Spraying contractors, and the dealers who build drones for them, need the bare frame of a crop-spraying quadcopter with folding arms. They fit their own rotor units, pumps, battery and radio. One person unloads it at the field's edge, opens the arms and works all day, stopping every few minutes for liquid and a fresh battery. These stops must be quick and need no tools, and no arm may work loose in flight. The machine lives in spray, fertiliser, dust and sun, lands on stubble, and is hosed down each evening.

Each rotor unit weighs 4.2 kg and clamps on the last 100 mm of a round, 50 mm arm end. It draws 45 A in hover and 150 A for up to 30 s. The battery pack measures 275 × 120 × 330 mm, weighs 14 kg and gives 78.3 V when full. It has a lug of 80 × 12 × 8 mm on each narrow side and two contact blades of 3 × 20 mm, which point down from a nose on one broad side, 83 mm from the pack's middle. Pump hoses have a 10 mm bore.

This is a mid-priced working tool: cost matters, but a failure in the season costs the buyer more. The maker has general metalworking, wiring and assembly in house, and the usual regional suppliers of plastics, rubber, castings, composites, electronics, finishing and standard parts.

| Target | Value |
|---|---|
| Yearly volume | 400 |
| Liquid carried | 50 L, 50 kg |
| Thrust at each arm end | 240 N in hover, 590 N peak, no permanent bend |
| Distance between neighbouring rotor axes | at least 1400 mm |
| Frame with empty tank | 17.1 kg |
| Folded, rotor units off | at most 1100 × 800 × 900 mm |
| Filler above the ground | at most 900 mm |
| Clearance under tank and outlets | at least 150 mm |
| Straining, at filler and outlets | 50 mesh |

**Design reasoning**

**What the loads are**

Frame 17.1 kg, rotor units 16.8 kg, pack 14 kg and liquid 50 kg make 97.9 kg, or 240 N a rotor in hover. The 590 N peak sizes the structure. I take the thrust 25 mm in from the arm's tip, 768 mm from its root. Across the hinge's pivot that is 590 × 0.736 = 434 N m. For a hard landing I take twice the weight on four feet, 480 N each.

**A ring round the tank**

A central hub with the tank below is the obvious quadcopter. But this tank is 526 mm tall and its floor stands 216 mm up, so the hub would start at 742 mm and cover the filler. Instead, two side beams and two cross beams form a ring at 561 mm, and the tank drops in from above. Its belly is 274 mm wide between beams 290 mm apart, and its shoulder rests on them. The pack drops in behind it.

The tank sits 38 mm ahead of the middle and the pack 216 mm behind. With the frame itself balanced, the centre of mass lies about 10 mm aft when full and 60 mm aft when empty. The rear rotors then carry about 8 % more than their even share, which I accept for a single pack that is easy to reach.

**Folding long arms past each other**

If the arms folded level, front and rear tubes would meet along the same side. To miss each other they would have to stop at the middle, which leaves rotor axes less than 930 mm apart. So each pivot leans 21 degrees. The front arms fold up and back, the rear arms down and forward, through 131 degrees. At their holders the tubes pass 118 mm above and below the beams' middle. Each arm can then reach 793 mm from its root, which puts the axes 1588 mm apart.

The tubes are carbon fibre, 50 by 46 mm. Where they leave the socket the moment is 590 × 0.607 = 358 N m, and over 3480 mm³ that is 103 MPa. An aluminium tube of the same size would stay under its yield of 240 MPa, but weighs 0.55 kg against 0.32 kg. The carbon tube's strength depends on its lay-up, which the supplier must state.

**A hinge that carries no flight load on its pin**

With a plain latch, the leaning pivot would take 434 × cos 21° = 405 N m over a lug 33 mm wide, or 12 kN at each side of a 10 mm pin. Instead, base and arm socket end in two half cones, and a threaded sleeve wedges over both for 48 mm. The pin only guides the fold. The sleeve unscrews for eight turns, then slides; 54 mm of travel frees the hinge. A leaf spring clicks over its ribs and stops it from unscrewing. I estimate up to 175 MPa in the socket against a yield of 240 MPa, still to be tested.

Base and socket are 6061-T6, cut from one extruded profile, then turned and milled. The bushes are phosphor bronze and the pin is stainless steel.

**Beams and decks**

The side beams are 6061-T6 boxes, 60 × 20 × 3 mm. Thrust bends each by about 590 × 0.739 = 436 N m at the rear tank seat; over 5880 mm³ that is 74 MPa in the plain section. With 2.5 mm walls the edges of their holes would reach 237 MPa at peak and 256 MPa in a fully saturated yaw, against a yield of 240. Walls of 3 mm bring that to about 237 × 5070 / 5880 = 204 MPa and 256 × 5070 / 5880 = 221 MPa, for 0.23 kg more. Yaw twists them, and a closed box is about ninety times stiffer in twist than a channel of the same wall. The arm leads need windows in the outer walls, so these have 15 mm corners.

Folded 5052 decks, 1.9 mm thick, close the corners above and below and carry the bending across the frame. Corner blocks are slices of an extruded profile, each placed by two dowels. At 1600 a year that saves milling the outline from solid.

**Tank, filler and pack**

Rotational moulding suits 400 tanks a year: a blow mould costs far more and pays at larger numbers. The wall is 3 mm HDPE. The process shapes only the outside, so the filler's rim is a separate moulded HDPE collar, welded on. A hinged PP lid squeezes a soft foam gasket on it. The filler screen and both outlet strainers have 50 mesh. Each strainer comes out with its hose elbow, from below.

The tank rests on four rubber seats, and four adjustable nylon stops centre it with 1.5 mm of play. It still has no latch, and lifts straight out once the pump hoses are off.

The pack hangs by its lugs in two nylon guides with 1 mm of play a side. A bought quarter-turn retainer, rated 1 kN, lies over each lug; the pack weighs 137 N.

**Landing gear**

Two hoops of 30 × 1.5 mm 6063 tube form legs and skids, each bent in one piece and then aged to T6. The feet stand 92 mm inboard of the legs, so 480 N gives 44 N m at the knee, or 48 MPa over 912 mm³, against a yield of 170. Sideways knocks from stubble are still to be tested. The legs' compound angle is cast into A356 sockets, so the tube ends stay square. Rubber feet and two cross braces complete the gear.

The feet must hold the frame when both front or both rear arms are folded with their rotor units on. Without pack and liquid, two units of 4.2 kg then travel 1233 mm and the arms add 990 kg mm, so the centre of mass moves (8.4 × 1233 + 990) / 36.7 = 309 mm. Knees of 75 mm radius, with the rear feet in the middle of their straights, would end the support at 297 mm. At 60 mm, the radius of the other bends, the skids are 39 mm longer, and feet at their ends reach 351 mm each way.

**Covers**

The covers are ASA for sunlight, 2.5 mm thick and injection-moulded. Vacuum forming needs cheaper tools, but every rim, notch and hole must then be trimmed. The nylon arm holders and leg clamps are also moulded; their ribs and curved seats would take long to machine.

**Power and leads**

Four motors draw 180 A in hover and 600 A at peak. Two copper bars, potted on top of the power board, carry this from a bought battery socket to four keyed motor plugs; no board copper does. Signal sockets on the boards differ in pole count by voltage, so no lead fits a socket of another voltage there.

The arm leads run inside the side beams and through the hinge in a conduit. Folding takes 43 mm × 2.29 rad = 98 mm of lead. A loose coil in each tube holds about 150 mm.

**Assembly and service**

The ring is bolted up first, then the corner blocks and hinge bases, and the leads are drawn in while the corners are open. Top decks follow with their boards, then bottom decks, landing gear, arms, holders and covers. An arm slides off over its lead plug, so a damaged one is changed without opening the chassis. A hatch under each end reaches the plugs.

**Check against the brief**

The model that follows still lacks one change named below: the tank latches. They hold up its release.

| Target | Verdict |
|---|---|
| 400 a year | Processes chosen for it; not costed |
| 50 L, 50 kg | Met at the top mark |
| 240 N in hover, 590 N peak | To be tested: at the side beams' holes I estimate 204 MPa at peak and 221 MPa at full yaw, against a yield of 240 |
| Rotor axes 1400 mm | Met, 1588 mm |
| 17.1 kg | Missed. With boards and flight controller I estimate 19.9 kg, and about 20 kg with the tank latches, which also raises hover to about 247 N a rotor. I see no cheap way to save 2.9 kg: would about 20 kg suit the buyer? |
| Folded 1100 × 800 × 900 mm | Met, about 940 × 715 × 820 mm |
| Filler 900 mm | Met, 787 mm over the lid |
| Clearance 150 mm | Met, 178 mm under the outlet elbows |
| 50 mesh | Met at filler and both outlets |
| Rotor unit, pack and hose fits | Met for the 50 mm tube and the 10 mm hose tails. The pack has 1 mm of play a side, but its blades' spacing, drawn as 26 mm, and their height over the lugs must be asked of the buyer |
| Quick stops without tools | No tools needed to open the arms, fill the tank or change the pack; time to be tested |
| Arms stay locked | To be tested under vibration |
| Spray and washing | To be tested. The bays drain but are not tight; live parts in them are covered. Fertiliser, dust and sun are untested too; HDPE, PP and nylon must be ordered in UV-stabilised grades |
| Mid price | Not costed |

Weak spots, all still open:
- The side beams have little margin at their holes: a fully saturated yaw may reach 221 MPa at one edge, against a yield of 240. That case still needs a test before release, and fatigue over a season has to be worked out.
- Only its weight holds the tank down, so the frame is not for manoeuvres that unload it. Gusts can unload it too, so two hand latches must hold it to the side beams, on the arm holders' bolts to spare the beams new holes; their load and the keepers on the tank's wall have to be worked out.
- With rotor units on and both front or both rear arms folded, the centre of mass can lie only 351 - 309 = 42 mm inside the feet's edge, and about 0.6 m up. The frame can then tip on a slope of about 4 degrees, so arms must be folded in diagonal pairs. If the buyer can't work by that rule, the skids must grow.
- There is no wired stop button. The radio disarms the motors and the pack's own button cuts the power. Should the buyer want more, a wired stop has to be added.
- One person has to unload 19.9 + 16.8 = 36.7 kg with the rotor units on, above the 25 kg usually advised for one person's lift. Would a ramp, or taking the units off first, suit the buyer?

design.py (build123d, millimetres) builds the pieces and their assembly, and ends with product, the parts list, where each made piece names the folder of its shop programs. Part 1 of 4:

FILE: design.py
"""Folding four-arm frame of a 50 litre spraying drone. The nose points to -x."""

import functools
import math

from build123d import *


# Chassis. Its pieces are measured from the middle of the rotor square, at half the beams' height.
CHASSIS_Z = 561
BEAM_L, BEAM_W, BEAM_H, BEAM_R = 664, 20, 60, 1
BEAM_WALL = 3  # thinner walls would yield at their holes in a full yaw
BEAM_OUT = 165
BEAM_IN = BEAM_OUT - BEAM_W
BOLT_Z, TOE_BOLT_X = 22, 212
HEEL_BOLT_X, ACCESS_D = (308, 324), 9.5
DOWEL_X, DOWEL_D, DOWEL_L, DOWEL_OUT, DOWEL_PLAY = (TOE_BOLT_X, HEEL_BOLT_X[1]), 6, 12, 2.5, 0.1  # two dowels take a corner's shear
WINDOW_X, WINDOW_W, WINDOW_H, WINDOW_R, NOTCH_W = 250, 38, 32, 15, 44  # way of the arm leads, well rounded where the arm twists the beam
GUARD_T, GUARD_LIP, TRIM_T, TRIM_L, TRIM_DEEP = 1, 2.5, 1, 34, 6
RIVET_NUT_D, RIVET_NUT_L, RIVET_NUT_HEAD, RIVET_NUT_RIM = 6, 9.5, 7, 0.5  # M4 with a thin head
CROSS_T, CROSS_WALL, CROSS_ROOM, CROSS_PORT = 12, 2, 35, 4.2
CROSS_X, CROSS_SCREW_Y = 293, 55
DECK_T, DECK_BEND_R, DECK_HALF, DECK_INSET, TOP_GUSSET = 1.9, 2, 166, 5, 12
BOTTOM_GUSSET = 25  # the arms' thrust stretches the bottom decks round it
DECK_EDGE = 0.3  # the cut edges outside the covers are broken by so much, and drawn square
DECK_TOP = BEAM_H / 2 + DECK_T
CLEAR = {3: 3.4, 4: 4.5, 5: 5.5, 6: 6.6, 8: 8.4}
PITCH = {3: 0.5, 4: 0.7, 5: 0.8, 6: 1, 8: 1.25}
CLINCH_HOLE = {3: 4.2, 4: 5.4}
COVER_HOLE, KEY_HOLE = 5, 6  # round an M4 in a moulding, and for a hex key
SHUT_OFF = 4  # the lean of a notch in a moulding, where the mould's halves shut on each other

# Corner block
ROOT_X, ROOT_Y, ARM_ANGLE = 277, 228, 47.5
BLOCK_HALF, BLOCK_FLANGE, BLOCK_TOE, ROOT_STOCK = 31, 5, 205, 1
SPIGOT_D, SPIGOT_L, SPIGOT_BORE, SPIGOT_PLAY = 48, 40, 36, 0.06
SPIGOT_SCREW_X, TOE_SCREW, TOE_THREAD_L = (-12, -28), (224, 178), 10
BLOCK_TIES = ((282, 177), (316, 177), (296, 195))
CROSS_TIE = (CROSS_X, 120)
BLOCK_VOID = ((288, 168), (303, 168), (303, 188), (288, 188))  # extruded hollow between the bolts
CLOCK_R, CLOCK_PIN_D, CLOCK_PIN_L, CLOCK_OUT = 28, 4, 12, 5  # the pin that sets the hinge's roll

# Arm and hinge. X runs out along the arm from the corner block, Y to the side that it folds to, Z along the pivot.
ARM_REACH, TUBE_D, TUBE_BORE = 793, 50, 46
HINGE_ROLL, FOLD = 21, 131
BARREL_D, BAND_D, EAR_X = 64, 64.6, 12
PIVOT_X, PIVOT_Y, PIVOT_D, KNUCKLE_R, FORK_W = 32, 43, 10, 10, 56
FORK_GAP, LUG_W, LUG_FILLET, END_GAP = 36, 33, 8, 1.6
FORK_STEP_X, FORK_STEP_Y, FORK_STEP_R = 31, 29, 9.5  # room for the round root of the lug
BARREL_BORE, BELL_D, BASE_ROOT_R, SOCKET_ROOT_R = 40, 44, 16, 8  # thick half shells on wide roots carry a rotor's 430 N m
CHAMBER_X, CHAMBER_D = (9, 28), 46  # turned out of the base for lightness
BUSH_D, BUSH_GRIP, BUSH_BORE, BUSH_FLANGE, BUSH_LIP, BUSH_L = 12, 0.05, 10.04, 18, 1.4, 12  # the bore closes by most of the grip
PIN_HEAD_D, PIN_HEAD_T, PIN_PLAY, PIN_GRIP, PIN_CHAMFER, PILOT, PIVOT_WASHER_T = 15, 3, 0.04, 0.03, 0.5, 0.4, 1.2
CONE_X0, CONE_X1, CONE_END_D, TAKE_UP = 60, 110, 60.6, 3  # the sleeve may go further on by the take-up
LOCK_D, LOCK_PITCH, LOCK_X0, LOCK_X1 = 60, 3, 133, 154  # M60 x 3
RELIEF_D, RELIEF_L, RELIEF_R = 55.6, 7.5, 1.5  # the thread runs out in it
LOCK_TURNS, LOCK_OFF = 18, 35  # the sleeve's travel in pitches: to free the hinge, and to leave the socket
SOCKET_END, SOCKET_NECK = 161, 55.6
TUBE_X, GLUE_PLAY = 114, 0.2
TUBE_PIN_X, TUBE_PIN_D, TUBE_PIN_L, TUBE_PIN_PLAY = 120.5, 4, 8, 0.6  # a short pin from each side; glue fills its play in the tube
SLEEVE_D, SLEEVE_L, SLEEVE_NOSE_D, SLEEVE_NOSE_L = 70, 112, 60, 14
SLEEVE_CONE_L, SLEEVE_THREAD, SLEEVE_RELIEF, SLEEVE_LIP = 48, (70, 92), 7, 7
RING_X, RING_GROOVE_D, RING_GROOVE_W = 108.5, 53.4, 2.65  # for an O-ring 50 x 2, which drags on the tube
RIBS, RIB_ROOT_D, RIB_L, RIB_LEAD = 18, 71, 56, 3.5  # the sleeve's grip, and the ratchet for its catch
CATCH_T, CATCH_W, CATCH_X1, CATCH_BEND_R, CATCH_TAB_L, CATCH_TAB_ANGLE = 0.76, 12, 67, 3.2, 14, 60
CATCH_SCREW_X, CATCH_PLAY, CATCH_PRELOAD, CATCH_LIFT, SIGHT_D = (17, 30), 0.5, 0.3, 7, 4  # the mouth of a seated sleeve shows in the sight hole
SEAL_T, SEAL_X, SEAL_GRIP, SEAL_SLIT = 5, 32, 1, 1
PIN_L, PIN_THREAD_L = FORK_W - 0.2, 11
STEP_FACE = PIVOT_X + KNUCKLE_R
CATCH_Y, CATCH_SEAT = CATCH_W / 2 + CATCH_PLAY, RIB_ROOT_D / 2 - CATCH_PRELOAD

# Holder of a folded arm
HOLDER_X, HOLDER_T, HOLDER_WALL, HOLDER_FOOT_W, HOLDER_FOOT_T, HOLDER_BOLT_X = 59, 20, 2.8, 44, 4, 16
HOLDER_ROOT = (-27.5, 12)  # where the arm stands on its foot, up from the beam's middle
HOLDER_POCKET_R, HOLDER_BLEND, HOLDER_ROOT_R = 1.4, 1.2, 1  # the pockets' corners and floors, and the root on the foot
CRADLE_R, CRADLE_HORN, LINER_R, LINER_T, LINER_W = 41, 22, 27.4, 5, 10
LINER_MOUTH, LIP_X, LIP_R = 47, 14, 6  # the tube snaps in behind two round lips

# Landing gear. A hoop is measured in its own plane, up from the skid's centre line.
HOOP_D, HOOP_WALL, TRACK, SPLAY, RAKE = 30, 1.5, 486, 10, 14.5
KNEE_X, KNEE_R, LEG_TOP, LEG_BOLT, BRACE_AT = 350.4, 60, 433.4, 390.4, 211.4  # tight knees make long skids
ARCH_X, ARCH_FLAT, ARCH_R, ARCH_ANGLE, ARCH_RISE = -36, 204, 60, 62, 48
FOOT_D, FOOT_BORE, FOOT_L, FOOT_X, FOOT_GROOVES, GROOVE_W, GROOVE_D = 50, 29.2, 72, (-317, 317), (-14, 0, 14), 6, 42
LEG_FLANGE_T, LEG_BOSS_D, LEG_SPIGOT_D, LEG_SPIGOT_BORE, LEG_SPIGOT_L = 10, 31, 26.6, 18, 60
LEG_ROOT_R, LEG_SINK = 1.2, 1  # the tube's mouth is countersunk for the spigot's fillet
BRACE_D, BRACE_WALL, BRACE_SEAT = 16, 1, 17.5
TEE_L, TEE_WALL, TEE_H, TEE_EAR, TEE_EAR_T, CAP_EAR_T, TEE_SCREW_X, TEE_BOLT_Z, TEE_GAP = 36, 2.5, 8, 25, 8, 4, 21, 28, 1
RADAR_W, RADAR_TOP, RADAR_H, RADAR_T, RADAR_LEAN, RADAR_OUT, RADAR_SCREW_Z = 90, 6, 70, 1.9, 18, 32, (-2, -56)
RADAR_ARM_T, RADAR_ARM_Y, RADAR_EYE_R, RADAR_EYE_PLAY = 6.35, 32, 14, 0.4
CAMERA_X, CAMERA_T, CAMERA_W, CAMERA_SCREW_X, CAMERA_PIVOT = -346, 12.7, 14, 7, (-44, -39)
BACKING_L, BACKING_W = 48, 40

# Tank, measured from its middle at the chassis' mid-height
TANK_X, TANK_WALL, TANK_R = -38, 3, 10
TANK_HALF_L, TANK_HALF_W, TANK_CORNER = 182, 137, 24
SHOULDER_HALF_W, SHOULDER_END_W, SHOULDER_Z, CREASE_Z, BROW_Z, BROW_IN, TANK_TOP = 192, 115, 38, 134, 175, 18, 181
CHINE_Z, FLOOR_Z, SUMP_Z, SUMP_HALF, HAUNCH = -300, -316, -345, 18, 4
RECESS_Z, RECESS_H, RECESS_X, RECESS_DEEP = (-78, -225), 70, 50, 8
CHANNEL_W, CHANNEL_H, CHANNEL_DEEP, DENT_R, DENT_BLEND = 84, 400, 10, 20, 6
TICK_X, TICK_Z, TICK_L, TICK_DEEP = 30, (92, 130, 171), 20, 0.5  # set to read 40, 45 and 50 litres
FILLER_L, FILLER_W, FILLER_R = 134, 182, 15
OUTLET_Y, OUTLET_DROP, OUTLET_BORE = 55, 29, 7
OUTLET_D, OUTLET_PITCH, OUTLET_SEAT_D, OUTLET_SEAT_H = 16, 1.5, 21.2, 1.5  # M16 x 1.5, and an O-ring 16 x 2
BOSS_HOLE, BOSS_D, BOSS_H, BOSS_FLANGE, BOSS_FLANGE_T = 22, 25, 7, 30, 2.5
STRAINER_D, STRAINER_H, STRAINER_NECK, STRAINER_NECK_L = 13.5, 34, 11, 7  # it passes the boss's thread
SEAT_X, SEAT_L, SEAT_LIP, SEAT_LIP_T = 95, 100, 2.5, 4
STOP_OUT, STOP_H, STOP_PLATE, STOP_PLATE_H, STOP_TAIL, STOP_SCREW_X = 26, 24, 3, 54, 22, -12
STOP_PLAY, STOP_SET = 1.5, 4  # each stop is set to its tank in two slots
TANK_LIFT = 420

# Filler, measured from the middle of the tank's top
COLLAR_L, COLLAR_W, COLLAR_R, COLLAR_H, COLLAR_WALL, COLLAR_LIP = 160, 208, 22, 27, 3, 3.5
LID_L, LID_W, LID_R, LID_WALL, LID_Z0, LID_TOP, LID_LEDGE = 176, 224, 30, 2.5, 19, 45, 10
LID_RIB_X, LID_RIB_Y, LID_RIB_T, LID_RIB_Z, LID_RIB_GAP = 45, 12, 1.5, 20, 2
GASKET_T, GASKET_W, GASKET_SQUEEZE, VENT_X, VENT_R = 6, 6, 0.38, -20, 5  # soft closed-cell sponge, ASTM D1056 2A0
LID_Z1 = COLLAR_H + GASKET_T * (1 - GASKET_SQUEEZE) + LID_WALL
LID_PIN_X, LID_PIN_Z, LID_PIN_D, LID_LUG_Y, LID_LUG_T, LID_OPEN = 94, 24, 4, 28, 4.5, 187.5
LID_LUG_TIP = LID_PIN_X + 5
LID_PIN_L, LID_CLIP_Y, CLIP_T = 76, 35.4, 0.6  # DIN 6799 3.2
LATCH_X, LATCH_Z, LATCH_W, LATCH_PIN_D, LATCH_EYE_R, LATCH_OPEN = -84, LID_Z1 + 6.2, 30, 3, 4.5, 29
LATCH_LEVER, LATCH_RAMP, LATCH_TIP = 19, 24, 3.6
KEEPER_X, HOOK_PLAY, FRICTION_CORD, FRICTION_GAP = -86.5, 0.15, 1.5, 1.2  # the keeper reaches past the latch's pin, so the gasket's push keeps the hook in
SCREEN_DEEP, SCREEN_WALL, SCREEN_ROWS, SCREEN_PITCH, SCREEN_RIB, MESH_T = 40, 2, 6, 26, 4, 0.3
SCREEN_GRIP_L, SCREEN_GRIP_H = 60, 26

# Covers
COVER_WALL, COVER_R, COVER_DRAFT, COVER_HALF, COVER_RIM = 2.5, 6, 1.5, 171, -32
COVER_BLEND = COVER_WALL / 2  # in the hollow of each step; its other side is rounder by the wall
CHEEK_X, CHEEK_SLOPE, CHIN_X, CHIN_ANGLE = 367, 0.82, 406, 35
ARM_NOTCH_X, ARM_NOTCH_Z, COVER_SEAL_W, COVER_SEAL_T = 335, 38, 8, 8.5
FRONT_BACK, NOSE_X, BAND_Z, LEDGE_Y, LEDGE_Z, RIDGE_Y, RIDGE_Z, BROW_X, NOSE_Z = 226, 450, 67, 105, 111, 62, 133, 350, 53
NOSE_WINDOW_W, NOSE_WINDOW_Z, NOSE_WINDOW_T = 84, 73, 2
NOSE_NOTCH_W, NOSE_NOTCH_Z = 61, 66  # behind the window
REAR_BACK, TAIL_X, REAR_TOP, TAIL_Z, STEP_X, STEP_W, STEP_Z = 283, 440, 87, 69, 347, 120, 69
TAB_W, TAB_Z, SIDE_TAB_X, BACK_TAB_Y = 16, 48, 350, 80
HATCH_X, HATCH_L, HATCH_W, HATCH_DEEP, HATCH_RIM, HATCH_SCREW_Y = 352, 70, 190, 8, 13, 70
PANEL_Y, PANEL_D, PANEL_PITCH, PANEL_SHANK, DRAIN_Y, DRAIN_D = 62, 16, 1.5, 8, 84, 4  # outlets and drains of the hatches
ANTENNA_HOLE_Y, ANTENNA_HOLE_Z, ANTENNA_HOLE = 145, 52, 10  # it passes an SMA plug
MOUNT_X, MOUNT_Y, MOUNT_L, MOUNT_W, MOUNT_H, MOUNT_R, MOUNT_SCREW_X = 241, 179, 24, 12, 34, 2, 6

# Battery bay, for a plug-in pack of 275 x 120 x 330. It hangs by a lug of 80 x 12 x 8 on each narrow side, and has two blades of 3 x 20 under its nose.
PACK_X, PACK_W, PACK_T, PACK_PLAY, PACK_LUG_L, PACK_LUG_W, PACK_LUG_T = 216, 275, 120, 1, 80, 12, 8
GUIDE_WALL, GUIDE_H, GUIDE_SEAT, GUIDE_TOP, GUIDE_LEAD, GUIDE_SCREW_X = 2.5, 58, 33, 41, 3.5, 38
CHEEK_T, CHEEK_OUT, CHEEK_FLARE = 9, 15, 5
GUIDE_T, GUIDE_L = BEAM_IN - PACK_W / 2 - PACK_PLAY, PACK_T + 2 * (PACK_PLAY + CHEEK_T)
RETAINER_X, RETAINER_SCREW_X, RETAINER_FOOT_T, RETAINER_T, RETAINER_W, RETAINER_REACH, RETAINER_TURN = 183, 12, 3, 5, 12, 16, 90
RETAINER_POST_D, RETAINER_GAP = 13, 0.5  # the pack's lug passes the post and the opened lever, and lies under the shut one
RETAINER_Y = PACK_W / 2 + PACK_LUG_W + PACK_PLAY + RETAINER_GAP + RETAINER_POST_D / 2
RETAINER_Z = GUIDE_SEAT + PACK_LUG_T + RETAINER_GAP - BEAM_H / 2

# Electrics
BOARD_X, BOARD_T, BOARD_R, STANDOFF_L = 357, 1.6, 3, 12
POWER_L, POWER_W, POWER_HOLES = 114, 116, ((-48, 48), (48, 48))
SIGNAL_L, SIGNAL_W, SIGNAL_HOLES = 70, 100, ((-30, 45), (30, 45))
MOTOR_PLUG_X, MOTOR_PLUG_Y, MOTOR_PITCH, MOTOR_MOUTH = (5, 31), 36, 13, 24.5
MOTOR_PLUG_W, MOTOR_PLUG_H, MOTOR_GRIP, MOTOR_PIN_D, MOTOR_TIP_D, SOLDER_PLAY = 25, 12, 18, 5, 4, 0.2
SIGNAL_BODY, SUPPLY_BODY, CONTROLLER_BODY = (7, 11), (11, 10), (11, 12)  # JST JWPF: four poles for 12 V, six for the pack's rail, eight for 5 V
SEALED_H, SEALED_DEEP, SEALED_GRIP = 17, 9, 8
REAR_ARM_AT, REAR_OUTLET_AT, REAR_TRUNK_AT = (-22, 48), (-22, 27), (16, 21)  # sockets on the power board
FRONT_ARM_AT, FRONT_OUTLET_AT, FRONT_TRUNK_AT = (-17, 38), (17, 38), (0, 38)  # and on the signal board
BAR_T, BAR_LIFT, BAR_FINGER, BAR_SPINE, BAR_LEG, BAR_GAP, POTTING_T = 1.9, 3, 9, 28, 10.5, 3, 7
POST_X, POST_D, POST_COLLAR, POST_HOLE, POST_WASHER_T, POST_THREAD_L = (323, 349), 16, 21, 20, 2, 15  # minus and plus, M8
SOCKET_L, SOCKET_W, SOCKET_H, TOWER_X, TOWER = 87, 76, 30, 299, (12, 54, 24)
SOCKET_SCREWS, BLADE, BLADE_Y, BLADE_LEAD = ((309, 30), (357, 30)), (3, 20, 20), 13, 2
POST_SLOT, SOCKET_SEAL_W, SOCKET_SEAL_T, SOCKET_SEAL_ROOM, TOWER_SEAL_W, TOWER_SEAL_T = 24, 6, 3, 2, 6, 6.5
CONTROLLER_X, CONTROLLER, DAMPER_H, DAMPER_XY, GROMMET_XY, GROMMET_HOLE = 284, (72, 48, 26), 10, (28, 18), (BOARD_X, 85), 16
LEAD_D, SIGNAL_D, LEAD_Z, SIGNAL_Y = 6.5, 4, 3.4, 4.6  # 8 AWG and multi-core leads, each in a braided sleeve
CONDUIT_D, CONDUIT_X1 = 18, 260  # slit corrugated conduit through the hinge
COIL_X, COIL_R, COIL_TURNS = (310, 680), 17, 3.5  # the leads' slack for the fold lies in the tube
LEAD_END, LEAD_PLUG_D, LEAD_PLUG_L, PLUG_RING_X, PLUG_RING_T, PLUG_RING_D, PLUG_RING_BORE = 725, 28, 45, 8, 12, 47.5, 26

ON_FLOOR = (Align.CENTER, Align.CENTER, Align.MIN)
HANGING = (Align.CENTER, Align.CENTER, Align.MAX)
BOTH = (-1, 1)
CORNERS = [(sx, sy) for sx in BOTH for sy in BOTH]
UP, DOWN = (0, 0, 1), (0, 0, -1)


def sin(degrees):
    return math.sin(math.radians(degrees))


def cos(degrees):
    return math.cos(math.radians(degrees))


def tan(degrees):
    return math.tan(math.radians(degrees))


STOP_X = (TANK_HALF_L - TANK_CORNER) * (1 - tan(1)) + TANK_HALF_W - BEAM_IN + STOP_PLAY  # where the tank's corner would meet the beam


def on_arm(along, across=0):
    """Plan position of a point measured from the root face of the arm at +x, +y."""
    return (ROOT_X + along * cos(ARM_ANGLE) - across * sin(ARM_ANGLE), ROOT_Y + along * sin(ARM_ANGLE) + across * cos(ARM_ANGLE))


def arm_place(sx, sy):
    """The hinge's frame at a corner: front arms fold up, rear arms down."""
    along = Vector(sx * cos(ARM_ANGLE), sy * sin(ARM_ANGLE), 0)
    side = Vector(-sx * sin(ARM_ANGLE) * cos(HINGE_ROLL), sy * cos(ARM_ANGLE) * cos(HINGE_ROLL), -sx * sin(HINGE_ROLL))
    return Location(Plane((sx * ROOT_X, sy * ROOT_Y, 0), x_dir=along, z_dir=along.cross(side)))


def cradle_place():
    """Where a folded tube crosses its holder, out from the beam and up, and the angle that it arrives at."""
    folded = arm_place(-1, 1) * Pos(PIVOT_X, PIVOT_Y) * Rot(0, 0, FOLD) * Pos(-PIVOT_X, -PIVOT_Y)
    tube = Plane(folded)
    at = tube.origin + tube.x_dir * ((HOLDER_X - tube.origin.X) / tube.x_dir.X)
    angle = math.degrees(math.atan2(-tube.y_dir.Z, -tube.y_dir.Y))
    slack = LINER_R - TUBE_D / 2
    return at.Y - BEAM_OUT + slack * cos(angle), at.Z + slack * sin(angle), angle


def hoop_place(sy):
    return Pos(0, sy * TRACK / 2, FOOT_D / 2 - CHASSIS_Z) * Rot(90 + sy * SPLAY, 0, 0)


def on_leg(sx, length):
    """A point of the hoop's plane, so far up a leg from the knee."""
    return (sx * (KNEE_X + KNEE_R * cos(RAKE) - length * sin(RAKE)), KNEE_R * (1 + sin(RAKE)) + length * cos(RAKE))


def leg_plane(sx, sy, length):
    """A frame on a leg: z down the leg, x outward in the hoop's plane."""
    flat = Plane(on_leg(sx, length), x_dir=(sx * cos(RAKE), sin(RAKE), 0), z_dir=(sx * sin(RAKE), -cos(RAKE), 0))
    return Plane(hoop_place(sy) * Location(flat))


def facet(middle, a, b, c):
    """The plane through three points, facing away from the middle of its body."""
    a, b, c = Vector(a), Vector(b), Vector(c)
    normal = (b - a).cross(c - a).normalized()
    return Plane(a, z_dir=normal if normal.dot(a - Vector(middle)) > 0 else -normal)


def faceted(middle, facets, radius, inset, mirror_x=False):
    """A convex body with rounded edges, symmetric in y, between flat facets; inset gives the room inside a wall."""
    planes = {}
    for points in facets:
        for sx in BOTH if mirror_x else (1,):
            for sy in BOTH:
                plane = facet(middle, *[(sx * x, sy * y, z) for x, y, z in points])
                planes[tuple(round(v, 6) for v in plane.z_dir)] = plane
    with BuildPart() as body:
        with Locations(middle):
            Box(900, 900, 900)
        for plane in planes.values():
            split(bisect_by=plane.offset(-radius), keep=Keep.BOTTOM)
        offset(amount=radius - inset, kind=Kind.ARC)
    return body.part


def level(z):
    return (0, 0, z), (1, 0, z), (0, 1, z)


def tray(length, width, radius, z0, z1, draft):
    """A rounded block from z0 to z1 that narrows by the draft on its way."""
    less = abs(z1 - z0) * tan(draft)
    with BuildPart() as block:
        for z, inset in ((z0, 0), (z1, less)):
            with BuildSketch(Plane.XY.offset(z)):
                RectangleRounded(length - 2 * inset, width - 2 * inset, radius - inset)
        loft(ruled=True)
    return block.part


def rod(at, along, diameter, length):
    """A cylinder from a point along a direction: the room of a drilled hole."""
    return Solid.make_cylinder(diameter / 2, length, Plane(at, z_dir=along))


def drilled(holes):
    """The room of holes given as (at, along, diameter, depth); a fifth word, "tap" or "blind tap", makes it a thread."""
    cores = [rod(at, along, d - PITCH[d], depth + 3 * PITCH[d]) for at, along, d, depth, *word in holes if word == ["blind tap"]]
    return [rod(*hole[:4]) for hole in holes] + cores


def bent_up(root, angle):
    """The underside of a deck's flange beyond its bend. root: the deck's underside where the bend starts, x outward."""
    lift = DECK_T + DECK_BEND_R
    return Plane(Location(root) * Pos(0, 0, lift) * Rot(0, -angle, 0) * Pos(0, 0, -lift))


# ---------------------------------------------------------------- chassis


def side_beam_holes():
    """+y is the outer wall. Each bolt bears on one wall, and goes in through a wide hole in the other. All stay out of the middle, which is the leads' lane."""
    wall = lambda side, x, z, d: ((x, side * BEAM_W / 2, z), (0, -side, 0), d, BEAM_WALL)
    inward = [(-1, x, 5) for x in (-CROSS_X, CROSS_X)]
    outward = [(1, s * x, 5) for s in BOTH for x in (TOE_BOLT_X, *HEEL_BOLT_X)] + [(1, s * HOLDER_X + t * HOLDER_BOLT_X, 4) for s, t in CORNERS]
    holes = [wall(1, s * x, 0, DOWEL_D + DOWEL_PLAY) for s in BOTH for x in DOWEL_X]
    for z in (-BOLT_Z, BOLT_Z):
        holes += [hole for side, x, d in inward + outward for hole in (wall(side, x, z, CLEAR[d]), wall(-side, x, z, ACCESS_D))]
        holes += [wall(-1, x, z, RIVET_NUT_D) for s in BOTH for x in (PACK_X + s * GUIDE_SCREW_X, TANK_X + s * (STOP_X + STOP_SCREW_X))]
    return holes


def retainer_holes():
    """In both edges of the beam: the upper pair takes rivet nuts, the lower pair drains it."""
    y = RETAINER_Y - (BEAM_OUT - BEAM_W / 2)
    return [((RETAINER_X + sx * RETAINER_SCREW_X, y, sz * BEAM_H / 2), (0, 0, -sz), RIVET_NUT_D, BEAM_WALL + 1) for sx, sz in CORNERS]


def make_side_beam():
    with BuildPart() as beam:
        with BuildSketch(Plane.YZ):
            RectangleRounded(BEAM_W, BEAM_H, BEAM_R)
            Rectangle(BEAM_W - 2 * BEAM_WALL, BEAM_H - 2 * BEAM_WALL, mode=Mode.SUBTRACT)
        extrude(amount=BEAM_L / 2, both=True)
        with BuildSketch(Plane.XZ.offset(-BEAM_W / 2)):
            with GridLocations(2 * WINDOW_X, 0, 2, 1):
                RectangleRounded(WINDOW_W, WINDOW_H, WINDOW_R)
        extrude(amount=BEAM_WALL, mode=Mode.SUBTRACT)
        add(drilled(side_beam_holes() + retainer_holes()), mode=Mode.SUBTRACT)
    return beam.part


def cross_beam_section():
    """Its height along x, with a screw port near each edge."""
    with BuildSketch() as section:
        RectangleRounded(BEAM_H, CROSS_T, 0.5)
        RectangleRounded(CROSS_ROOM, CROSS_T - 2 * CROSS_WALL, 3, mode=Mode.SUBTRACT)
        with GridLocations(2 * BOLT_Z, 0, 2, 1):
            Circle(CROSS_PORT / 2, mode=Mode.SUBTRACT)
    return section.sketch


def cross_beam_holes():
    ends = [((0, sy * BEAM_IN, sz * BOLT_Z), (0, -sy, 0), 5, 18, "port tap") for sy, sz in CORNERS]
    decks = [((0, sy * CROSS_SCREW_Y, sz * BEAM_H / 2), (0, 0, -sz), 4, 15, "tap") for sy, sz in CORNERS]
    return ends + decks + [((0, sy * CROSS_TIE[1], BEAM_H / 2), DOWN, CLEAR[5], BEAM_H + 3) for sy in BOTH]


def make_cross_beam():
    with BuildPart() as beam:
        with BuildSketch(Plane((0, 0, 0), x_dir=UP, z_dir=(0, 1, 0))):
            add(cross_beam_section())
        extrude(amount=BEAM_IN, both=True)
        add(drilled(cross_beam_holes()), mode=Mode.SUBTRACT)
    return beam.part


def block_outline(face):
    """The corner's plan outside the beam, from toe to heel, with its root face moved out by face."""
    toe, heel = BEAM_OUT + BLOCK_FLANGE, ROOT_Y + (face - (BEAM_L / 2 - ROOT_X) * cos(ARM_ANGLE)) / sin(ARM_ANGLE)
    return [(BLOCK_TOE, toe), (TOE_SCREW[0] - 6, toe), on_arm(-SPIGOT_L - 2, BLOCK_HALF), on_arm(face, BLOCK_HALF), (BEAM_L / 2, heel)]


def corner_block_section():
    """The profile at +x, +y, with stock on its root face. The leads turn into the arm in the notch over the beam's window."""
    notch = [(WINDOW_X + NOTCH_W / 2, BEAM_OUT), on_arm(-SPIGOT_L, -SPIGOT_D / 2 - 2), on_arm(-SPIGOT_L, SPIGOT_D / 2 + 2), (WINDOW_X - NOTCH_W / 2, BEAM_OUT)]
    with BuildSketch() as section:
        Polygon(*reversed([(BLOCK_TOE, BEAM_OUT), *block_outline(ROOT_STOCK), (BEAM_L / 2, BEAM_OUT), *notch]), align=None)
        fillet(section.vertices(), 1)
        with BuildSketch(mode=Mode.SUBTRACT) as void:
            Polygon(*BLOCK_VOID, align=None)
            fillet(void.vertices(), 2)
    return section.sketch


def corner_block_holes():
    holes = [((x, y, BEAM_H / 2), DOWN, CLEAR[5], BEAM_H + 3) for x, y in BLOCK_TIES]
    for s in BOTH:
        holes += [((*on_arm(x), s * BEAM_H / 2), (0, 0, -s), CLEAR[6], 10) for x in SPIGOT_SCREW_X]
        holes += [((*TOE_SCREW, s * BEAM_H / 2), (0, 0, -s), 4, TOE_THREAD_L, "blind tap"), ((TOE_BOLT_X, BEAM_OUT, s * BOLT_Z), (0, 1, 0), CLEAR[5], BLOCK_FLANGE + 2)]
        holes += [((x, BEAM_OUT, s * BOLT_Z), (0, 1, 0), 5, 11.5, "blind tap") for x in HEEL_BOLT_X]
    return holes


def corner_pin_holes():
    """Reamed for the two dowels toward the beam, and for the clocking pin at either hand of the roll."""
    dowels = [((x, BEAM_OUT, 0), (0, 1, 0), DOWEL_D - PIN_GRIP, DOWEL_L - DOWEL_OUT + 1) for x in DOWEL_X]
    inward = (-cos(ARM_ANGLE), -sin(ARM_ANGLE), 0)
    return dowels + [((*on_arm(0, -CLOCK_R * cos(HINGE_ROLL)), s * CLOCK_R * sin(HINGE_ROLL)), inward, CLOCK_PIN_D - PIN_GRIP, CLOCK_PIN_L - CLOCK_OUT + 1) for s in BOTH]


def make_corner_block():
    with BuildPart() as block:
        extrude(corner_block_section(), BEAM_H / 2, dir=UP, both=True)
        split(bisect_by=Plane((ROOT_X, ROOT_Y, 0), z_dir=(cos(ARM_ANGLE), sin(ARM_ANGLE), 0)), keep=Keep.BOTTOM)
        with Locations(Plane((ROOT_X, ROOT_Y, 0), z_dir=(cos(ARM_ANGLE), sin(ARM_ANGLE), 0))):
            Cylinder(SPIGOT_D / 2, SPIGOT_L + 1, align=HANGING, mode=Mode.SUBTRACT)
            Cone(SPIGOT_D / 2, SPIGOT_D / 2 + 1, 1, align=HANGING, mode=Mode.SUBTRACT)
        add(drilled(corner_block_holes() + corner_pin_holes()), mode=Mode.SUBTRACT)
    return block.part


def cheek_y(x):
    """The decks' edge inside a cover's cheek."""
    return DECK_HALF - (x - CHEEK_X + 2) * CHEEK_SLOPE


def deck_holes():
    """What top and bottom decks share, as (x, y, diameter)."""
    half = [(*on_arm(x), CLEAR[6]) for x in SPIGOT_SCREW_X] + [(*tie, CLEAR[5]) for tie in (*BLOCK_TIES, CROSS_TIE)] + [(*TOE_SCREW, CLEAR[4]), (CROSS_X, CROSS_SCREW_Y, CLEAR[4])]
    return [(x, sy * y, d) for x, y, d in half for sy in BOTH]


def deck_sheet(back, end, gusset, holes, flanges, cut_outs=()):
    """A deck's flat middle, drawn toward +x: it covers two corner blocks, and ends inside the cover."""
    half = [(back, BEAM_IN + 2), (BLOCK_TOE, BEAM_IN + 2), *block_outline(-0.5), (BEAM_L / 2, DECK_HALF), (CHEEK_X - 2, DECK_HALF), (end, cheek_y(end))]
    with BuildSketch() as sheet:
        Polygon(*[(x, -y) for x, y in half], *reversed(half), align=None)
        fillet([v for v in sheet.vertices() if BEAM_IN + 3 < abs(v.Y) and v.X < end - 1 or v.X < BLOCK_TOE + 1], 1.5)
        fillet([v for v in sheet.vertices() if abs(v.X - back) < 0.01 and abs(v.Y) < BEAM_IN + 3], gusset)
        for root, width, angle, outline in flanges:
            if width == TAB_W:
                with Locations(Pos(root.origin.X, root.origin.Y) * Rot(0, 0, math.degrees(math.atan2(root.x_dir.Y, root.x_dir.X)))):
                    Rectangle(10, width + 5, align=(Align.MIN, Align.CENTER), mode=Mode.SUBTRACT)
                    with GridLocations(0, width + 2.5, 1, 2):
                        SlotCenterToCenter(3, 2.5, mode=Mode.SUBTRACT)
        for x, y, diameter in holes:
            with Locations((x, y)):
                Circle(diameter / 2, mode=Mode.SUBTRACT)
        for cut_out in cut_outs:
            add(cut_out, mode=Mode.SUBTRACT)
    return sheet.sketch


def deck_tabs(back):
    """Four tabs that stand against the cover's walls, as (root, width, angle, outline)."""
    angle, bend = 90 + COVER_DRAFT, DECK_T + DECK_BEND_R
    with BuildSketch() as tab:
        Rectangle(TAB_Z - BEAM_H / 2 - bend + 7, TAB_W, align=(Align.MIN, Align.CENTER))
        fillet(tab.vertices().group_by(Axis.X)[-1], 3)
        with Locations((TAB_Z - BEAM_H / 2 - bend, 0)):
            Circle(CLINCH_HOLE[4] / 2, mode=Mode.SUBTRACT)
    side, rear = side_wall_y(DECK_TOP + DECK_BEND_R) - COVER_WALL - bend, back + DECK_BEND_R * tan(COVER_DRAFT) + COVER_WALL + bend
    roots = [Plane((SIDE_TAB_X, sy * (side - 0.02), 0), x_dir=(0, sy, 0), z_dir=UP) for sy in BOTH] + [Plane((rear + 0.02, sy * BACK_TAB_Y, 0), x_dir=(-1, 0, 0), z_dir=UP) for sy in BOTH]
    return [(root, TAB_W, angle, tab.sketch) for root in roots]


def top_deck(back, tip, holes, cut_outs=()):
    tabs = deck_tabs(back)
    return deck_sheet(back + 3.5, tip - DECK_INSET, TOP_GUSSET, deck_holes() + holes, tabs, cut_outs), tabs


def board_holes(pattern):
    return [(x, sy * y) for x, y in pattern for sy in BOTH]


def front_top_layout():
    holes = [(BOARD_X + x, y, CLINCH_HOLE[3]) for x, y in board_holes(SIGNAL_HOLES)] + [(*GROMMET_XY, GROMMET_HOLE)]
    holes += [(CONTROLLER_X + sx * DAMPER_XY[0], sy * DAMPER_XY[1], CLEAR[3]) for sx, sy in CORNERS]
    holes += [(MOUNT_X + sx * MOUNT_SCREW_X, sy * MOUNT_Y, CLEAR[3]) for sx, sy in CORNERS]
    return top_deck(FRONT_BACK, NOSE_X, holes)


def round_posts(width):
    """A slot round both posts of the battery socket."""
    with BuildSketch() as slot:
        with Locations((sum(POST_X) / 2, 0)):
            SlotCenterToCenter(POST_X[1] - POST_X[0], width)
    return slot.sketch


def rear_top_layout():
    holes = [(BOARD_X + x, y, CLINCH_HOLE[3]) for x, y in board_holes(POWER_HOLES)] + [(x, y, CLEAR[4]) for x, y in board_holes(SOCKET_SCREWS)]
    return top_deck(REAR_BACK, TAIL_X, holes, [round_posts(POST_SLOT)])


def bottom_layout(tip, screws):
    """With the service hatch, a hole for the key under each screw beside it, and a chin that closes the cover from below."""
    root, length = CHIN_X - 1, (tip - DECK_INSET - CHIN_X) / cos(CHIN_ANGLE)
    wide, narrow = cheek_y(root + 3), cheek_y(tip - DECK_INSET + 1)
    with BuildSketch() as chin:
        Polygon((0, -wide), (length, -narrow), (length, narrow), (0, wide), align=None)
        fillet(chin.vertices().group_by(Axis.X)[-1], 4)
    flanges = [(Plane((root, 0, 0), x_dir=(1, 0, 0), z_dir=UP), 2 * wide, CHIN_ANGLE, chin.sketch)]
    holes = deck_holes() + [(HATCH_X + x, y, CLINCH_HOLE[4]) for x, y in HATCH_SCREWS] + [(x, y, KEY_HOLE) for x, y in board_holes(screws)]
    return deck_sheet(CROSS_X - CROSS_T / 2, root, BOTTOM_GUSSET, holes, flanges, [Pos(HATCH_X, 0) * RectangleRounded(HATCH_L - 4, HATCH_W - 4, 8)]), flanges


def front_bottom_layout():
    return bottom_layout(NOSE_X, [(CONTROLLER_X + DAMPER_XY[0], DAMPER_XY[1])])


def rear_bottom_layout():
    return bottom_layout(TAIL_X, [])


def deck(sheet, flanges):
    with BuildPart() as plate:
        extrude(sheet, DECK_T, dir=UP)
        for root, width, angle, outline in flanges:
            with BuildSketch(Plane(root.origin, x_dir=root.y_dir, z_dir=root.x_dir)):
                Rectangle(width, DECK_T, align=(Align.CENTER, Align.MIN))
            revolve(axis=Axis(root.origin + (0, 0, DECK_T + DECK_BEND_R), -root.y_dir), revolution_arc=angle)
            with BuildSketch(bent_up(root, angle)):
                add(outline)
            extrude(amount=DECK_T)
    return plate.part


def make_front_top_deck():
    return deck(*front_top_layout())


def make_rear_top_deck():
    return deck(*rear_top_layout())


def make_front_bottom_deck():
    return deck(*front_bottom_layout())


def make_rear_bottom_deck():
    return deck(*rear_bottom_layout())


def antenna_mount_holes():
    return [((s * MOUNT_SCREW_X, 0, 0), UP, 3, 8, "blind tap") for s in BOTH] + [((0, 0, MOUNT_H), DOWN, 5, 10, "blind tap")]


def make_antenna_mount():
    with BuildPart() as mount:
        with BuildSketch():
            RectangleRounded(MOUNT_L, MOUNT_W, MOUNT_R)
        extrude(amount=MOUNT_H)
        add(drilled(antenna_mount_holes()), mode=Mode.SUBTRACT)
    return mount.part


GUIDE_SCREWS = [(sx * GUIDE_SCREW_X, sy * BOLT_Z) for sx, sy in CORNERS]


def guide_body(inset):
    """x along the beam, y up, z into the bay. The pack's lug lies on the seat between two horns; horns and cheeks are flared to lead the pack in."""
    def block(x0, x1, top, out):
        return Pos((x0 + x1) / 2, (top - GUIDE_H / 2) / 2) * tray(x1 - x0 - 2 * inset, top + GUIDE_H / 2 - 2 * inset, 4 - inset, 0, out - inset, 1)

    face, brim = PACK_T / 2 + PACK_PLAY, GUIDE_H / 2
    with BuildPart() as horn:
        add(block(PACK_LUG_L / 2 + PACK_PLAY, PACK_T / 2, GUIDE_TOP, GUIDE_T))
        split(bisect_by=facet((0, 0, 0), (0, GUIDE_TOP, GUIDE_T - GUIDE_LEAD), (1, GUIDE_TOP, GUIDE_T - GUIDE_LEAD), (0, GUIDE_SEAT + 1, GUIDE_T)).offset(-inset), keep=Keep.BOTTOM)
    with BuildPart() as cheek:
        add(block(face, GUIDE_L / 2, brim, GUIDE_T + CHEEK_OUT))
        split(bisect_by=facet((GUIDE_L / 2, 0, 0), (face + CHEEK_FLARE, brim, 0), (face + CHEEK_FLARE, brim - 1, 20), (face, brim - 3 * CHEEK_FLARE, 0)).offset(-inset), keep=Keep.BOTTOM)
    with BuildPart() as body:
        add([horn.part, cheek.part])
        mirror(about=Plane.YZ)
        add([block(-GUIDE_L / 2, GUIDE_L / 2, brim, GUIDE_T), block(-PACK_T / 2, PACK_T / 2, GUIDE_SEAT, GUIDE_T)])
    return body.part


def guide_pocket():
    """The guide's back is cored out round its screw bosses, which stand on the rivet nuts' heads."""
    with BuildPart() as pocket:
        add(guide_body(GUIDE_WALL))
        with Locations(*[(x, y, RIVET_NUT_RIM) for x, y in GUIDE_SCREWS]):
            Cone(4.3, 6, GUIDE_T - GUIDE_WALL - RIVET_NUT_RIM, align=ON_FLOOR, mode=Mode.SUBTRACT)
    return pocket.part


def make_battery_guide():
    with BuildPart() as guide:
        add(guide_body(0))
        add(guide_pocket(), mode=Mode.SUBTRACT)
        with Locations(*[(x, y, GUIDE_T) for x, y in GUIDE_SCREWS]):
            CounterSinkHole(CLEAR[4] / 2, 4.5, counter_sink_angle=90)
    return guide.part


# ---------------------------------------------------------------- arms


def catch_pads():
    """In y and z: a flat on either side of the base, so that the catch can sit underneath on every arm."""
    with BuildSketch() as pads:
        with Locations(*[(-s * CATCH_Y, s * (CATCH_SEAT - 4)) for s in BOTH]):
            RectangleRounded(2 * CATCH_Y, 8, CATCH_PLAY)
    return pads.sketch


def hinge_stock():
    """The profile that base and socket are cut from, in y and z: a thick tube with an ear for the knuckle."""
    with BuildSketch() as section:
        Circle(BAND_D / 2)
        Rectangle(PIVOT_Y + KNUCKLE_R + 0.6, FORK_W, align=(Align.MIN, Align.CENTER))
        fillet(section.vertices().group_by(Axis.X)[-1], 0.5)
        add(catch_pads())
        Circle(SPIGOT_BORE / 2 - 1, mode=Mode.SUBTRACT)
    return section.sketch


def cone_d(x):
    return BARREL_D + (CONE_END_D - BARREL_D) * (x - CONE_X0) / (CONE_X1 - CONE_X0)


def turned(outline):
    """A body of revolution about x, from (x, diameter)."""
    with BuildPart() as body:
        with BuildSketch(Plane.XY):
            Polygon(*[(x, d / 2) for x, d in outline], align=None)
        revolve(axis=Axis.X)
    return body.part


BASE_SPIGOT = [(-SPIGOT_L, SPIGOT_D - SPIGOT_PLAY - 2), (1 - SPIGOT_L, SPIGOT_D - SPIGOT_PLAY), (0, SPIGOT_D - SPIGOT_PLAY), (0, BARREL_D - 1), (0.5, BARREL_D), (EAR_X, BARREL_D)]
BASE_CONE = [(CONE_X1, CONE_END_D - 1), (CONE_X1 - 0.5, cone_d(CONE_X1 - 0.5)), (CONE_X0, BARREL_D), (STEP_FACE, BARREL_D)]
BASE_BORE = [(CONE_X1, BARREL_BORE + 2), (CONE_X1 - 1, BARREL_BORE), (SEAL_X, BARREL_BORE), (SEAL_X, SPIGOT_BORE), (2 - SPIGOT_L, SPIGOT_BORE), (-SPIGOT_L, SPIGOT_BORE + 4)]
FORK_FLOOR = PIVOT_Y - KNUCKLE_R - 0.5


def ramp(start, side):
    """Where a flank from start meets the knuckle."""
    way = Vector(start) - Vector(PIVOT_X, PIVOT_Y)
    angle = math.degrees(math.atan2(way.Y, way.X) + side * math.acos(KNUCKLE_R / way.length))
    return PIVOT_X + KNUCKLE_R * cos(angle), PIVOT_Y + KNUCKLE_R * sin(angle)


def half_lap(start, end):
    """In plan, the step between the two half shells, as the side toward +y: each shell's root is round, and so is the tip that lies in it."""
    with BuildSketch() as side:
        Polygon((start, BAND_D), (start, 0), (end, 0), (end, -BAND_D), (2 * SOCKET_END, -BAND_D), (2 * SOCKET_END, BAND_D), align=None)
        tip, root = side.vertices().filter_by_position(Axis.Y, -1, 1).sort_by(Axis.X)
        fillet(tip, BASE_ROOT_R)
        fillet(side.vertices().sort_by_distance(root.center())[0], SOCKET_ROOT_R)
    return side.sketch


def hinge_base_holes():
    """The spigot and the catch's flats are tapped for both hands of the roll."""
    ways = [Vector(0, s * sin(HINGE_ROLL), t * cos(HINGE_ROLL)) for s, t in CORNERS]
    spigot = [(tuple(Vector(x, 0, 0) + way * SPIGOT_D / 2), tuple(-way), 6, 11, "tap") for x in SPIGOT_SCREW_X for way in ways]
    catch = [((x, -s * CATCH_Y, s * CATCH_SEAT), (0, 0, -s), 4, 9, "blind tap") for x in CATCH_SCREW_X for s in BOTH]
    return [*spigot, *catch, ((0, -CLOCK_R, 0), (1, 0, 0), CLOCK_PIN_D + DOWEL_PLAY, CLOCK_OUT + 1)]


def make_hinge_base():
    crest = ramp((EAR_X, FORK_FLOOR + 1), -1)
    with BuildPart() as base:
        with BuildSketch(Plane.XY):
            with BuildLine():
                Polyline(crest, (EAR_X, FORK_FLOOR + 1), (EAR_X, 0), (STEP_FACE, 0), (STEP_FACE, PIVOT_Y))
                RadiusArc((STEP_FACE, PIVOT_Y), crest, -KNUCKLE_R)
            make_face()
        extrude(amount=FORK_W / 2, both=True)
        add(turned([(-SPIGOT_L, 0), *BASE_SPIGOT, (EAR_X, BAND_D), (STEP_FACE, BAND_D), *reversed(BASE_CONE), (CONE_X1, 0)]))
        extrude(Plane.YZ.offset(EAR_X) * catch_pads(), STEP_FACE - EAR_X, dir=(1, 0, 0))
        add(turned([(CONE_X1, 0), *BASE_BORE, (-SPIGOT_L, 0)]), mode=Mode.SUBTRACT)
        add(rod((CHAMBER_X[0], 0, 0), (1, 0, 0), CHAMBER_D, CHAMBER_X[1] - CHAMBER_X[0]), mode=Mode.SUBTRACT)
        extrude(half_lap(STEP_FACE, CONE_X1), BAND_D, dir=UP, both=True, mode=Mode.SUBTRACT)
        with Locations((0, FORK_FLOOR, 0)):
            Box(CONE_X1, BAND_D, FORK_GAP, align=(Align.MIN, Align.MIN, Align.CENTER), mode=Mode.SUBTRACT)
        with BuildSketch(Plane.XZ.offset(-FORK_STEP_Y)):
            with Locations((FORK_STEP_X, 0)):
                RectangleRounded(FORK_W, FORK_GAP, FORK_STEP_R, align=(Align.MIN, Align.CENTER))
        extrude(amount=-KNUCKLE_R, mode=Mode.SUBTRACT)
        with Locations((PIVOT_X, PIVOT_Y)):
            Cylinder(PIVOT_D / 2, FORK_W, mode=Mode.SUBTRACT)
        add(drilled(hinge_base_holes()), mode=Mode.SUBTRACT)
    return base.part


SOCKET_START, LUG_END, LUG_FLOOR = STEP_FACE + END_GAP, CONE_X0 - TAKE_UP, PIVOT_Y - KNUCKLE_R
LUG_FOOT = (LUG_END, LUG_FLOOR + 3)
SOCKET_SHAPE = [(SOCKET_END, SOCKET_NECK - 1), (SOCKET_END - 0.5, SOCKET_NECK), (LOCK_X1 + 2.2, SOCKET_NECK), (LOCK_X1, LOCK_D), (CONE_X1 + 3, LOCK_D),
                (CONE_X1, CONE_END_D), (CONE_X0, BARREL_D), (LUG_END, BARREL_D)]
SOCKET_SEAT = [(SOCKET_END, TUBE_D + 2), (SOCKET_END - 1, TUBE_D + GLUE_PLAY), (TUBE_X, TUBE_D + GLUE_PLAY), (TUBE_X, BARREL_BORE + 2), (TUBE_X - 1, BARREL_BORE)]
SOCKET_MOUTH = [(SOCKET_START, BELL_D), (SOCKET_START + BELL_D - BARREL_BORE, BARREL_BORE)]


def lug_section():
    """The socket's half shell with the root of its lug, in y and z."""
    with BuildSketch() as section:
        Circle(BARREL_D / 2)
        Rectangle(PIVOT_Y + 2 * KNUCKLE_R, LUG_W, align=(Align.MIN, Align.CENTER))
        fillet([v for v in section.vertices() if 0 < v.X < PIVOT_Y and abs(v.Y) > 1], LUG_FILLET)
    return section.sketch


def tube_pin_holes(diameter):
    return [((TUBE_PIN_X, s * LOCK_D / 2, 0), (0, -s, 0), diameter, TUBE_PIN_L + 1) for s in BOTH]


def make_root_socket():
    crest = ramp(LUG_FOOT, 1)
    with BuildPart() as socket:
        with BuildSketch(Plane.YZ.offset(SOCKET_START)):
            add(lug_section())
        extrude(amount=LUG_END - SOCKET_START)
        with Locations((SOCKET_START, 0, 0)):
            Box(3 * KNUCKLE_R, BAND_D, LUG_W, align=(Align.MAX, Align.MIN, Align.CENTER))
        with BuildSketch(Plane.XY) as plan:
            with BuildLine():
                Polyline((PIVOT_X, LUG_FLOOR), (SOCKET_START, LUG_FLOOR), (SOCKET_START, -BAND_D), (LUG_END, -BAND_D), LUG_FOOT, crest)
                ThreePointArc(crest, (PIVOT_X - KNUCKLE_R, PIVOT_Y), (PIVOT_X, LUG_FLOOR))
            make_face()
            fillet(plan.vertices().sort_by_distance((SOCKET_START, LUG_FLOOR, 0))[0], SOCKET_ROOT_R)
        extrude(amount=BAND_D, both=True, mode=Mode.INTERSECT)
        add(turned([(SOCKET_END, 0), *SOCKET_SHAPE, (LUG_END, 0)]))
        add(turned([(SOCKET_END, 0), *SOCKET_SEAT, *reversed(SOCKET_MOUTH), (SOCKET_START, 0)]), mode=Mode.SUBTRACT)
        with BuildSketch(Plane.XY):
            with Locations((LOCK_X0, RELIEF_D / 2)):
                RectangleRounded(RELIEF_L, RELIEF_L, RELIEF_R, align=(Align.MAX, Align.MIN))
        revolve(axis=Axis.X, mode=Mode.SUBTRACT)
        with BuildSketch(Plane.XY):
            with Locations((0, BASE_ROOT_R)):
                Rectangle(SOCKET_END, BAND_D, align=(Align.MIN, Align.MAX))
            add(half_lap(SOCKET_START, CONE_X1 + END_GAP), mode=Mode.SUBTRACT)
        extrude(amount=BAND_D, both=True, mode=Mode.SUBTRACT)
        with Locations((PIVOT_X, PIVOT_Y)):
            Cylinder(BUSH_D / 2, LUG_W, mode=Mode.SUBTRACT)
        add(drilled(tube_pin_holes(TUBE_PIN_D - PIN_GRIP)), mode=Mode.SUBTRACT)
    return socket.part


SLEEVE_CORE, RIB_TIP_D = LOCK_D - LOCK_PITCH, RIB_ROOT_D / cos(360 / RIBS)
SLEEVE_LEAD = [(0, RIB_ROOT_D - 2), (RIB_LEAD, RIB_ROOT_D - 2 + 2 * RIB_LEAD)]

SLEEVE_BAND = [(RIB_L, SLEEVE_LEAD[1][1]), (RIB_L + RIB_LEAD, SLEEVE_D), (SLEEVE_L - SLEEVE_NOSE_L, SLEEVE_D), (SLEEVE_L, SLEEVE_NOSE_D)]
SLEEVE_MOUTH = [(0, BARREL_D + 1), (0.5, cone_d(CONE_X0 + 0.5)), (SLEEVE_CONE_L, cone_d(CONE_X0 + SLEEVE_CONE_L)), (SLEEVE_THREAD[0], cone_d(CONE_X0 + SLEEVE_CONE_L))]
SLEEVE_NOSE = [(SLEEVE_THREAD[1] + SLEEVE_RELIEF, SLEEVE_CORE), (SLEEVE_L - SLEEVE_LIP, SLEEVE_CORE), (SLEEVE_L - SLEEVE_LIP, TUBE_D + 1), (SLEEVE_L, TUBE_D + 1)]


def sleeve_stock():
    """The ribbed profile, in y and z. The catch lies flat on a rib's back, and the next rib's face meets it if the sleeve starts to unscrew."""
    with BuildSketch() as section:
        Polygon(*[(-d / 2 * sin(360 * k / RIBS), d / 2 * cos(360 * k / RIBS)) for k in range(RIBS) for d in (RIB_TIP_D, RIB_ROOT_D)], align=None)
        fillet(section.vertices(), 0.3)
        Circle((TUBE_D - 1) / 2, mode=Mode.SUBTRACT)
    return section.sketch


def make_lock_sleeve():
    start, end = SLEEVE_THREAD
    lead_in = (start + (SLEEVE_MOUTH[-1][1] - LOCK_D) / 2, LOCK_D)
    thread = [lead_in, (end, LOCK_D), (end, LOCK_D + 1), (end + SLEEVE_RELIEF, LOCK_D + 1)]
    with BuildPart() as sleeve:
        extrude(Plane.YZ * sleeve_stock(), SLEEVE_L, dir=(1, 0, 0))
        add(turned([*SLEEVE_MOUTH, *thread, *SLEEVE_NOSE, *reversed(SLEEVE_LEAD + SLEEVE_BAND)]), mode=Mode.INTERSECT)
        add(rod((RING_X - RING_GROOVE_W / 2, 0, 0), (1, 0, 0), RING_GROOVE_D, RING_GROOVE_W), mode=Mode.SUBTRACT)
    return sleeve.part


def catch_leaf():
    """The flat part of the catch, from its screws to the bend of its finger tab."""
    with BuildSketch() as leaf:
        with Locations((EAR_X, 0)):
            Rectangle(CATCH_X1 - EAR_X, CATCH_W, align=(Align.MIN, Align.CENTER))
        fillet(leaf.vertices().group_by(Axis.X)[0], 2)
        with Locations(*[(x, 0) for x in CATCH_SCREW_X]):
            Circle((4 + DOWEL_PLAY) / 2, mode=Mode.SUBTRACT)
        with Locations((CONE_X0, 0)):
            Circle(SIGHT_D / 2, mode=Mode.SUBTRACT)
    return leaf.sketch


def catch_tab():
    with BuildSketch() as tab:
        Rectangle(CATCH_TAB_L, CATCH_W, align=(Align.MIN, Align.CENTER))
        fillet(tab.vertices().group_by(Axis.X)[-1], 4)
    return tab.sketch


def make_sleeve_catch():
    """A leaf spring that clicks over the ribs as the sleeve is screwed home. A finger lifts it for the first three turns back."""
    lift = CATCH_T + CATCH_BEND_R
    with BuildPart() as catch:
        extrude(catch_leaf(), CATCH_T, dir=UP)
        with BuildSketch(Plane.YZ.offset(CATCH_X1)):
            Rectangle(CATCH_W, CATCH_T, align=(Align.CENTER, Align.MIN))
        revolve(axis=Axis((CATCH_X1, 0, lift), (0, -1, 0)), revolution_arc=CATCH_TAB_ANGLE)
        with BuildSketch(Plane(Pos(CATCH_X1, 0, lift) * Rot(0, -CATCH_TAB_ANGLE, 0) * Pos(0, 0, -lift))):
            add(catch_tab())
        extrude(amount=CATCH_T)
    return catch.part


def make_pivot_pin():
    with BuildPart() as pin:
        Cylinder(PIN_HEAD_D / 2, PIN_HEAD_T, align=ON_FLOOR)
        chamfer(pin.edges().sort_by(Axis.Z)[-1], PIN_CHAMFER)
        Cylinder((PIVOT_D - PIN_PLAY) / 2, PIN_L, align=HANGING)
        chamfer(pin.edges().sort_by(Axis.Z)[0], PILOT)
        add(drilled([((0, 0, -PIN_L), UP, 5, PIN_THREAD_L, "blind tap")]), mode=Mode.SUBTRACT)
    return pin.part


def make_pivot_bush():
    with BuildPart() as bush:
        Cylinder(BUSH_FLANGE / 2, BUSH_LIP, align=ON_FLOOR)
        Cylinder((BUSH_D + BUSH_GRIP) / 2, BUSH_L, align=HANGING)
        chamfer(bush.edges().sort_by(Axis.Z)[0], PILOT)
        Cylinder(BUSH_BORE / 2, 3 * BUSH_L, mode=Mode.SUBTRACT)
    return bush.part


def make_cable_seal():
    """It opens at its slit to go round the conduit, sits in one of its grooves, and is squeezed shut by the bore."""
    with BuildPart() as seal:
        with BuildSketch():
            Circle(BARREL_BORE / 2 + SEAL_GRIP)
            Circle((CONDUIT_D - SEAL_GRIP) / 2, mode=Mode.SUBTRACT)
            Rectangle(BARREL_BORE, SEAL_SLIT, align=(Align.MIN, Align.CENTER), mode=Mode.SUBTRACT)
        extrude(amount=SEAL_T)
    return seal.part


def make_plug_ring():
    """It parks the lead plug in the tube's tip, and keeps spray out of the tube."""
    with BuildPart() as foam:
        with BuildSketch():
            Circle(PLUG_RING_D / 2)
            Circle(PLUG_RING_BORE / 2, mode=Mode.SUBTRACT)
        extrude(amount=PLUG_RING_T)
    return foam.part


def horseshoe(radius, reach=CRADLE_HORN):
    """A half disc with straight sides toward +x."""
    with BuildSketch() as shape:
        Circle(radius)
        Rectangle(2 * radius, 3 * radius, align=(Align.MIN, Align.CENTER), mode=Mode.SUBTRACT)
        Rectangle(reach, 2 * radius, align=(Align.MIN, Align.CENTER))
    return shape.sketch


def cradle(radius, reach=CRADLE_HORN):
    """A horseshoe at the holder's end, open toward the arm that comes in."""
    out, up, angle = cradle_place()
    return Pos(out, up) * Rot(0, 0, angle) * horseshoe(radius, reach)


def holder_section():
    """x out from the beam, y up."""
    (out, up, angle), (low, high) = cradle_place(), HOLDER_ROOT
    rim = lambda a: (out + (CRADLE_R - 1) * cos(a), up + (CRADLE_R - 1) * sin(a))
    with BuildSketch() as section:
        Polygon((1, low), (8, low), rim(-75), (out, up), rim(175), (8, high), (1, high), align=None)
        add(cradle(CRADLE_R))
        add(cradle(LINER_R + LINER_T, 2 * CRADLE_R), mode=Mode.SUBTRACT)
    return section.sketch


def sharp_corners(face):
    """The vertices at which an outline turns by more than 20 degrees."""
    edges = face.outer_wire().order_edges()
    return [face.vertices().sort_by_distance(a @ 1)[0] for a, b in zip(edges, [*edges[1:], edges[0]]) if (a % 1).get_angle(b % 0) > 20]


def holder_pockets():
    """Three pockets a side leave a web with a rim and two ribs; the first is open to the foot, and the last runs out into the cradle's horns."""
    out, up, angle = cradle_place()
    with BuildSketch() as pockets:
        offset(holder_section(), -HOLDER_WALL, kind=Kind.INTERSECTION)
        with Locations((0, sum(HOLDER_ROOT) / 2)):
            Rectangle(3 * HOLDER_FOOT_T, HOLDER_ROOT[1] - HOLDER_ROOT[0] - 2 * HOLDER_WALL)
        with Locations((out / 3, 20), (2 * out / 3, 60)):
            Rectangle(HOLDER_WALL - 0.4, 90, rotation=20, mode=Mode.SUBTRACT)
    return [face.fillet_2d(HOLDER_POCKET_R, sharp_corners(face)) for face in pockets.faces() if face.area > 200]


def holder_pocket(outline):
    with BuildPart() as pocket:
        extrude(Pos(0, 0, HOLDER_T / 2) * outline, (HOLDER_T - HOLDER_WALL) / 2, dir=DOWN)
        draft(pocket.faces().filter_by(Plane.XY, reverse=True), Plane.XY.offset(HOLDER_T / 2).reverse(), 1)
        fillet(pocket.edges().group_by(Axis.Z)[0], HOLDER_BLEND)
    return pocket.part


def holder_moulding():
    with BuildPart() as half:
        extrude(holder_section().face(), HOLDER_T / 2, dir=UP, taper=1)
        add([holder_pocket(outline) for outline in holder_pockets()], mode=Mode.SUBTRACT)
        with Locations((HOLDER_FOOT_T / 2 + 0.1, 0)):
            add(tray(HOLDER_FOOT_T + 0.2, BEAM_H, 1, 0, HOLDER_FOOT_W / 2, 0.5))
        fillet(half.edges(Select.NEW).filter_by_position(Axis.Z, 1, HOLDER_T), HOLDER_ROOT_R)
        mirror(about=Plane.XY)
    return half.part


HOLDER_BOLTS = [(sy * BOLT_Z, sz * HOLDER_BOLT_X) for sy, sz in CORNERS]


def holder_holes():
    return [((0, y, z), (1, 0, 0), CLEAR[4], HOLDER_FOOT_T + 2) for y, z in HOLDER_BOLTS]


def make_arm_holder():
    with BuildPart() as holder:
        add(holder_moulding())
        add(drilled(holder_holes()), mode=Mode.SUBTRACT)
    return holder.part


def make_holder_liner():
    """The tube crosses it aslant."""
    with BuildPart() as liner:
        with BuildSketch() as section:
            add(horseshoe(LINER_R + LINER_T))
            add(horseshoe(LINER_R, 2 * CRADLE_HORN), mode=Mode.SUBTRACT)
            fillet(section.vertices().group_by(Axis.X)[-1], 1)
            for s in BOTH:
                with Locations((LIP_X, s * (LINER_MOUTH / 2 + LIP_R))):
                    Circle(LIP_R)
            add(horseshoe(LINER_R + LINER_T), mode=Mode.INTERSECT)
        extrude(amount=LINER_W)
    return liner.part
